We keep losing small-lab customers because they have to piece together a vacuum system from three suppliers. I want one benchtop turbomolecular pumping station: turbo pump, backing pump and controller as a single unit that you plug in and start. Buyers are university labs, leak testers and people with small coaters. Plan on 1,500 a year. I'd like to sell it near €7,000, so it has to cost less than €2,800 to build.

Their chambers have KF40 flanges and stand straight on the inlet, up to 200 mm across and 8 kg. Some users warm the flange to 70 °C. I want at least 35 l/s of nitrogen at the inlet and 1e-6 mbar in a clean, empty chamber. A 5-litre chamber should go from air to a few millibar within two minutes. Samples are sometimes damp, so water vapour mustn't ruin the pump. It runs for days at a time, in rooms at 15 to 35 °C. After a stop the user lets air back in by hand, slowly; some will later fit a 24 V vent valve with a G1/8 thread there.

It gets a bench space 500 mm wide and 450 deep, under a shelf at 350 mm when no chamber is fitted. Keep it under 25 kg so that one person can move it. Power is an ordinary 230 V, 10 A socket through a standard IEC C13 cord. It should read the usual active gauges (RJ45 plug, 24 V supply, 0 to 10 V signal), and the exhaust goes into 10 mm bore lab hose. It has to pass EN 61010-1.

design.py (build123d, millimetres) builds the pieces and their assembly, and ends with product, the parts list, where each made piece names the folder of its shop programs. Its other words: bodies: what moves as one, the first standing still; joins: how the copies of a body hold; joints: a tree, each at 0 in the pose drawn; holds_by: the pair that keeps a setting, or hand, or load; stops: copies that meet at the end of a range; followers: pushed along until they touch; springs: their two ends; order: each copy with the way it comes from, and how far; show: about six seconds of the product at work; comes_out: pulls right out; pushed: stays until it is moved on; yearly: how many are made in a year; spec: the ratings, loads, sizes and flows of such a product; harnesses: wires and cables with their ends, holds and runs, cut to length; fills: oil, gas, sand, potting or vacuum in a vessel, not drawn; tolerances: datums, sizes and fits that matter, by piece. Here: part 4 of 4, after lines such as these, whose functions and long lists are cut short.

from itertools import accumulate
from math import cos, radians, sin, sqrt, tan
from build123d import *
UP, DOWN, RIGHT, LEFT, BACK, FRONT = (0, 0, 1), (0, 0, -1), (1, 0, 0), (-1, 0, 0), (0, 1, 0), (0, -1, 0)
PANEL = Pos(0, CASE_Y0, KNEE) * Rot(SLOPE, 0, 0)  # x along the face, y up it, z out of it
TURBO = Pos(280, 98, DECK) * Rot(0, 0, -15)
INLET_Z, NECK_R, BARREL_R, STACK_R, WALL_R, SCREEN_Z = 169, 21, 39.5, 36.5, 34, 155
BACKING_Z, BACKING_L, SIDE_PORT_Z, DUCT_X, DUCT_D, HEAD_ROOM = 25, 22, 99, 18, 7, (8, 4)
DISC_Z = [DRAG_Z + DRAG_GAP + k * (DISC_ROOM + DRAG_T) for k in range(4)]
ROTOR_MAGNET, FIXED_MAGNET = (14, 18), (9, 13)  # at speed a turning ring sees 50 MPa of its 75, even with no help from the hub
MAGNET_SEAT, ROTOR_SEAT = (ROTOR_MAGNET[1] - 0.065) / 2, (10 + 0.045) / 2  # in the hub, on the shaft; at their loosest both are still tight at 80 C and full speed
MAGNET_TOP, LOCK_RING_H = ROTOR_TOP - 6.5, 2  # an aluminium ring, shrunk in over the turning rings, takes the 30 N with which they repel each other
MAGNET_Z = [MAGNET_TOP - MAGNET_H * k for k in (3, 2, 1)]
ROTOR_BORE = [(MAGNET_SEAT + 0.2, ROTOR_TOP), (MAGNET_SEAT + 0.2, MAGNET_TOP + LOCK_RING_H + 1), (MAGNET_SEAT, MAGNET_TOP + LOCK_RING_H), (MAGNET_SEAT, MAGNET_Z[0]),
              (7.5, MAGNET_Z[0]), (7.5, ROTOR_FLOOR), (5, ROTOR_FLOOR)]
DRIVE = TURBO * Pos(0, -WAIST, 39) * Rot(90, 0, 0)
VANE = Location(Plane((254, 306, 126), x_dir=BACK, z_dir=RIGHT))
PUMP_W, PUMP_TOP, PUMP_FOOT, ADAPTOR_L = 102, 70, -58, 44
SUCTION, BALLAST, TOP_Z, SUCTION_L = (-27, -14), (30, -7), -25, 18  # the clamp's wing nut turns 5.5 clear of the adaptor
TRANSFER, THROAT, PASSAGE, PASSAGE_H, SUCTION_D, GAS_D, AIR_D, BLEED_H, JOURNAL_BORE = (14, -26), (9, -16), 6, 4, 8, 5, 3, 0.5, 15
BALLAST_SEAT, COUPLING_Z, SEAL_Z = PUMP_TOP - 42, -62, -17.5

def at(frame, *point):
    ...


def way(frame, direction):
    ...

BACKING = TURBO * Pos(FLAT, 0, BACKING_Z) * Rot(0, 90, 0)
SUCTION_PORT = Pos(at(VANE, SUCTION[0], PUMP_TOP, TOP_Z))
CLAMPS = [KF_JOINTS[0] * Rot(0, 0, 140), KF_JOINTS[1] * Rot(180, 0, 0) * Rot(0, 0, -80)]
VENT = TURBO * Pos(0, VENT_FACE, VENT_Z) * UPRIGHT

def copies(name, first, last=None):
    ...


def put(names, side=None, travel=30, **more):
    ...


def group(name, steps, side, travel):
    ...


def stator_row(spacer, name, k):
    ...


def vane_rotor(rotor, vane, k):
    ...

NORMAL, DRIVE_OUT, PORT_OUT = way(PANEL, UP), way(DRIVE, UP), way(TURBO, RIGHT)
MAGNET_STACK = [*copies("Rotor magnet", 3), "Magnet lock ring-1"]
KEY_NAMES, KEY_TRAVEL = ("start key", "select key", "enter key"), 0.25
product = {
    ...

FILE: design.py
    "tolerances": {  # the shrink fits of the turbo rotor
        "Turbo rotor": {"features": [{"at": (ROTOR_BORE[-1][0], 0, DISC_Z[1]), "size": "H6"}, {"at": (MAGNET_SEAT, 0, MAGNET_Z[1]), "size": "H6"}]},
        "Turbo shaft": {"features": [{"at": (ROTOR_SEAT, 0, DISC_Z[1]), "size": "h5"}]},
        "Magnet lock ring": {"features": [{"at": (ROTOR_MAGNET[1] / 2, 0, LOCK_RING_H / 2), "size": "h7"}]},
    },
    "order": [
        put("Tray-1"), put(copies("Foot nut", 4), DOWN),
        put([*copies("Deck nut", 16), "Earth stud-2"], DOWN, 40), put("Toothed washer-2", UP), put("Nut-2", UP), put(copies("Foot", 4), DOWN), put(copies("Foot screw", 4), DOWN),
        *group("case", [
            put("Case-1"), put("Earth stud-1", DOWN), put("Toothed washer-1", UP), put("Nut-1", UP),
            put("Pump socket-1", RIGHT), put("Socket nut-1", LEFT),
            put("Mains inlet-1", LEFT, 40), put(["Gauge socket-1", "Case bushing-1"], BACK),  # bushes and clips are closed round their cables when these are laid
            put(["Fan frame-1", "Fan rotor-1"], LEFT), put("Fan guard-1", RIGHT), put(copies("Fan screw", 4), RIGHT), put(copies("Lock nut", 4), LEFT),
            put("Cable clip-3", LEFT), put("Deck screw-17", RIGHT), put("Lock nut-5", LEFT)], UP, 30),
        put(copies("Deck screw", 4), UP, 140), put(["Power supply-1", "Motor relay-1"], UP, 130), put(copies("Deck screw", 5, 6), UP, 140),
        put(copies("Supply washer", 4), DOWN, 40), put(copies("Supply screw", 4), DOWN, 40),
        put(copies("Rubber mount", 4) + copies("Cable clip", 2), UP), put(copies("Deck screw", 7, 16), UP),
        *group("vane pump", [
            put("Adaptor-1"), put("Shaft seal-1", LEFT, 40), put(["Suction O-ring-1", "Valve ball-2"], RIGHT), put("Ballast valve spring-1", RIGHT),
            *group("front plate", [put("Front plate-1"), put(["Journal seal-1", *copies("Dowel", 2)], RIGHT)], RIGHT, 30),
            put("High vacuum stator-1", RIGHT), *vane_rotor("High vacuum rotor", "Long vane", 1),
            *group("middle plate", [put("Middle plate-1"), put(copies("Dowel", 3, 4), RIGHT), put("Gallery plug-1", BACK)], RIGHT, 30),
            put("Low vacuum stator-1", RIGHT), *vane_rotor("Low vacuum rotor", "Short vane", 2),
            *group("end plate", [put("End plate-1"), put(["Journal seal-2", "Valve ball-1", *copies("Dowel", 5, 6)], LEFT), put("Oil valve spring-1", LEFT)], RIGHT, 30),
            put("Oil pump blade-1", RIGHT), put("Oil pump cover-1", RIGHT), put(copies("Stack screw", 4), RIGHT, 100),
            *[put(copies(name, 2), BACK) for name in ("Exhaust reed", "Reed washer", "Reed stop", "Reed screw")],
            put("Box gasket-1", RIGHT, 100), put("Oil box-1", RIGHT, 100), put(copies("Box screw", 4), RIGHT, 120),
            *[put(f"Sight {name}-1", RIGHT) for name in ("seal", "glass", "bezel")], put(copies("Bezel screw", 2), RIGHT),
            put("Port O-ring-4", RIGHT), put("Blank plug-2", RIGHT), put(["Port O-ring-3", *copies("Port O-ring", 5, 6)], UP), put(["Suction port-1", "Filler plug-1", "Exhaust nozzle-1"], UP),
            *group("ballast knob", [put("Ballast knob-1"), put("Ballast O-ring-1", DOWN, 45)], UP, 50), put("Set screw-3", BACK),
            put("Shaft key-1", path=[(0, 0, -4), (-30, 0, 0)]), put("Coupling hub-2", LEFT), put("Set screw-2", DOWN, 60), put("Coupling spider-1", LEFT),
            *group("motor", [put(["Pump motor-1", "Motor cowl-1", "Motor shaft-1"]), put("Coupling hub-1", RIGHT), put("Set screw-1", DOWN, 60)], LEFT, 40),
            *[put(copies("Motor screw", k, k + 1), path=[(-26, 0, 0), (0, y, 0)]) for k, y in ((1, -40), (3, 40))],
            put("Capacitor-1", LEFT), put("Capacitor nut-1", RIGHT, 10), put("Capacitor tie-1", in_place="tied"),
            put("Foot plate-1", DOWN), put(copies("Plate screw", 4), DOWN)], UP, 130),
        *[put([f"Mount screw-{k}", f"Mount screw-{k + 2}"], path=[(0, 0, 12), (0, y, 0), (0, 0, 150)]) for k, y in ((1, -30), (2, 30))],
        *group("turbo pump", [
            # It is built on its head. The adjusting nut is run a turn back, so that the magnets draw the stack together, and is set once the envelope is on
            put("Bearing carrier-1"), *[put(c, DOWN) for c in ("Adjusting nut-1", *copies("Fixed magnet", 3)[::-1], "Wave spring-1")], put("Stem clip-1", way(TURBO, LEFT)), put("Safety bearing-1", DOWN),
            *group("rotor", [put("Turbo shaft-1"), put("Turbo rotor-1", UP, 60), *[put(c, UP) for c in MAGNET_STACK], put("Turbo motor magnet-1", DOWN, 50)], DOWN, 40),  # balanced as a group
            *stator_row("Low spacer-3", "Upper", 2), *stator_row("High spacer-1", "Upper", 1),
            *stator_row("Middle spacer-1", "Lower", 3), *stator_row("Low spacer-2", "Lower", 2), *stator_row("Low spacer-1", "Lower", 1),
            *stator_row("Vent spacer-1", "Drag", 3), *stator_row("Drag spacer-2", "Drag", 2), *stator_row("Drag spacer-1", "Drag", 1),
            *group("body", [put("Turbo body-1"), put("Stator pin-1", UP, 45), put("Turbo motor stator-1", UP, 40), put("Envelope O-ring-1", UP),
                            put("Feedthrough O-ring-1", DRIVE_OUT), put("Feedthrough-1", DRIVE_OUT), put(copies("Feedthrough screw", 2), DRIVE_OUT)], DOWN, 70),
            put(["Bearing shim-1", "Axial damper O-ring-1"], DOWN, 60), put(["Bearing inner ring-1", "Bearing outer ring-1"], DOWN, 60), put("Cone nut-1", DOWN, 60),
            put(["Radial damper O-ring-1", "Axial damper O-ring-2"], DOWN, 60), put("Bearing retainer-1", DOWN, 60),
            put("Envelope-1", UP, 70), put(copies("Envelope screw", 4), DOWN), put("Inlet screen-1", UP),
            *group("cartridge", [put("Oil cartridge-1"), *[put(c, UP) for c in copies("Wick", 4)], put("Cartridge O-ring-1", DOWN)], DOWN, 60),  # the wicks are soaked in oil
            put(copies("Port O-ring", 2), PORT_OUT), put(["Backing port-1", "Blank plug-1"], PORT_OUT), put("Vent O-ring-1", way(VENT, UP)), put("Vent screw-1", way(VENT, UP)),
            *group("drive", [
                put("Drive housing-1"), put(["Thermal pad-1", *copies("Board spacer", 4)], way(DRIVE, DOWN), 40), put("Drive board-1", way(DRIVE, DOWN), 40),
                put(copies("Board screw", 4), way(DRIVE, DOWN), 40), put([*copies("Light pipe", 5), "Valve socket-1", "Service plug-1", "Drive bushing-1"], PORT_OUT)], DRIVE_OUT, 30),
            put(copies("Drive screw", 4), DRIVE_OUT, 60)], UP, 130),
        put(copies("Lock nut", 6, 7), UP, 20), put(copies("Turbo screw", 4), DOWN), put("Pump plug-1", RIGHT),
        *group("cover", [
            put("Cover-1"), put(copies("Cover nut", 2), UP, 10), put(copies("Cover nut", 3, 4), FRONT, 10),
            put("Earth stud-3", DOWN), put("Toothed washer-3", UP), put("Nut-3", UP), put("Lock nut-8", UP),  # this nut is run down once the earth lug is under it
            *group("panel", [
                put("Panel bracket-1"), put(copies("Cover nut", 5, 6), DOWN, 10), put(copies("Standoff", 6), NORMAL),
                *group("keys", [put("Panel board-1"), *[put([f"Key switch-{k}", f"Key button-{k}"], NORMAL) for k in (1, 2, 3)]], way(PANEL, DOWN), 30),
                put(copies("Panel screw", 6), way(PANEL, DOWN))], way(PANEL, DOWN), 30),
            put(copies("Cover screw", 5, 6), UP), put("Display window-1", NORMAL), put("Overlay-1", NORMAL)], FRONT, 200),
        put(copies("Cover screw", 2), DOWN, 40), put(copies("Cover screw", 3, 4), BACK, 12),
        *group("lower ring", [put(["Centring ring-1", "Centring seal-1"])], PORT_OUT, 20), *group("upper ring", [put(["Centring ring-2", "Centring seal-2"])], UP, 20),
        put("Hose elbow-1", UP), put("Hose flange-1", PORT_OUT), put("Foreline hose-1", RIGHT),  # one welded hose, bent into place
        # A clamp's halves are hinged together and swung shut; they are put one by one
        put("Clamp bolt half-1", way(TURBO, BACK), 60, turn={"at": at(BACKING, 0, 0), "axis": PORT_OUT, "angle": 40}), put("Clamp bolt half-2", path=[way(CLAMPS[1], (0, -17, 0)), (0, 0, 100)]),
        *[put(f"Clamp {name}-{k}", path=[way(clamp, (0, off, 0)), (0, 0, 80)]) for k, clamp in enumerate(CLAMPS, 1) for name, off in (("nut half", 30), ("wing nut", 18))],
    ],
    "show": [
        {"move": {"start key": KEY_TRAVEL}, "seconds": 0.4}, {"move": {"start key": 0}, "light": True, "seconds": 0.4},
        {"move": {"pump shaft": 360, "fan": 720, "ballast": 360}, "seconds": 1.5},
        {"move": {"pump shaft": 720, "fan": 1440, "turbo rotor": 360, "ballast": 0}, "seconds": 1.2},
        {"move": {"pump shaft": 1440, "fan": 2880, "turbo rotor": 2520}, "seconds": 2.5, "steady": True},
    ],
    "spec": {
        "mates": [["Envelope-1", "KF40 flange", at(TURBO, 0, 0, INLET_Z), UP], ["Backing port-1", "KF16 flange", at(BACKING, 0, 0, BACKING_L), PORT_OUT],
                  ["Suction port-1", "KF16 flange", at(SUCTION_PORT, 0, 0, SUCTION_L), UP]],
        "vacuum": ["Envelope-1", "Blank plug-1", "Vent screw-1", "Turbo body-1", "Feedthrough-1", "Oil cartridge-1", "Backing port-1", "Hose flange-1", "Foreline hose-1", "Hose elbow-1", "Suction port-1", "Adaptor-1"],
        "mbar": 1e-7, "bake_c": 80, "range_c": [12, 40], "rpm": 90000, "volts": 230, "watts": 350, "ip": 20, "grams": 20000,
        "loads": [{"on": "Envelope-1", "newtons": 100, "way": DOWN, "at": at(TURBO, 0, 0, INLET_Z)}, {"joint": "pump shaft", "newton_metres": 0.55}],
        "flows": [{"of": "air", "in": at(TURBO, 0, 0, INLET_Z - 1), "out": at(VANE, *SUCTION, -4)},
                  {"of": "air", "in": at(VANE, PUMP_W / 2 - 2, BALLAST_SEAT + AIR_D, TOP_Z), "out": at(VANE, BALLAST[0], 20, TOP_Z), "open": {"ballast": 540}, "shut": {"ballast": 0}}],
    },
}
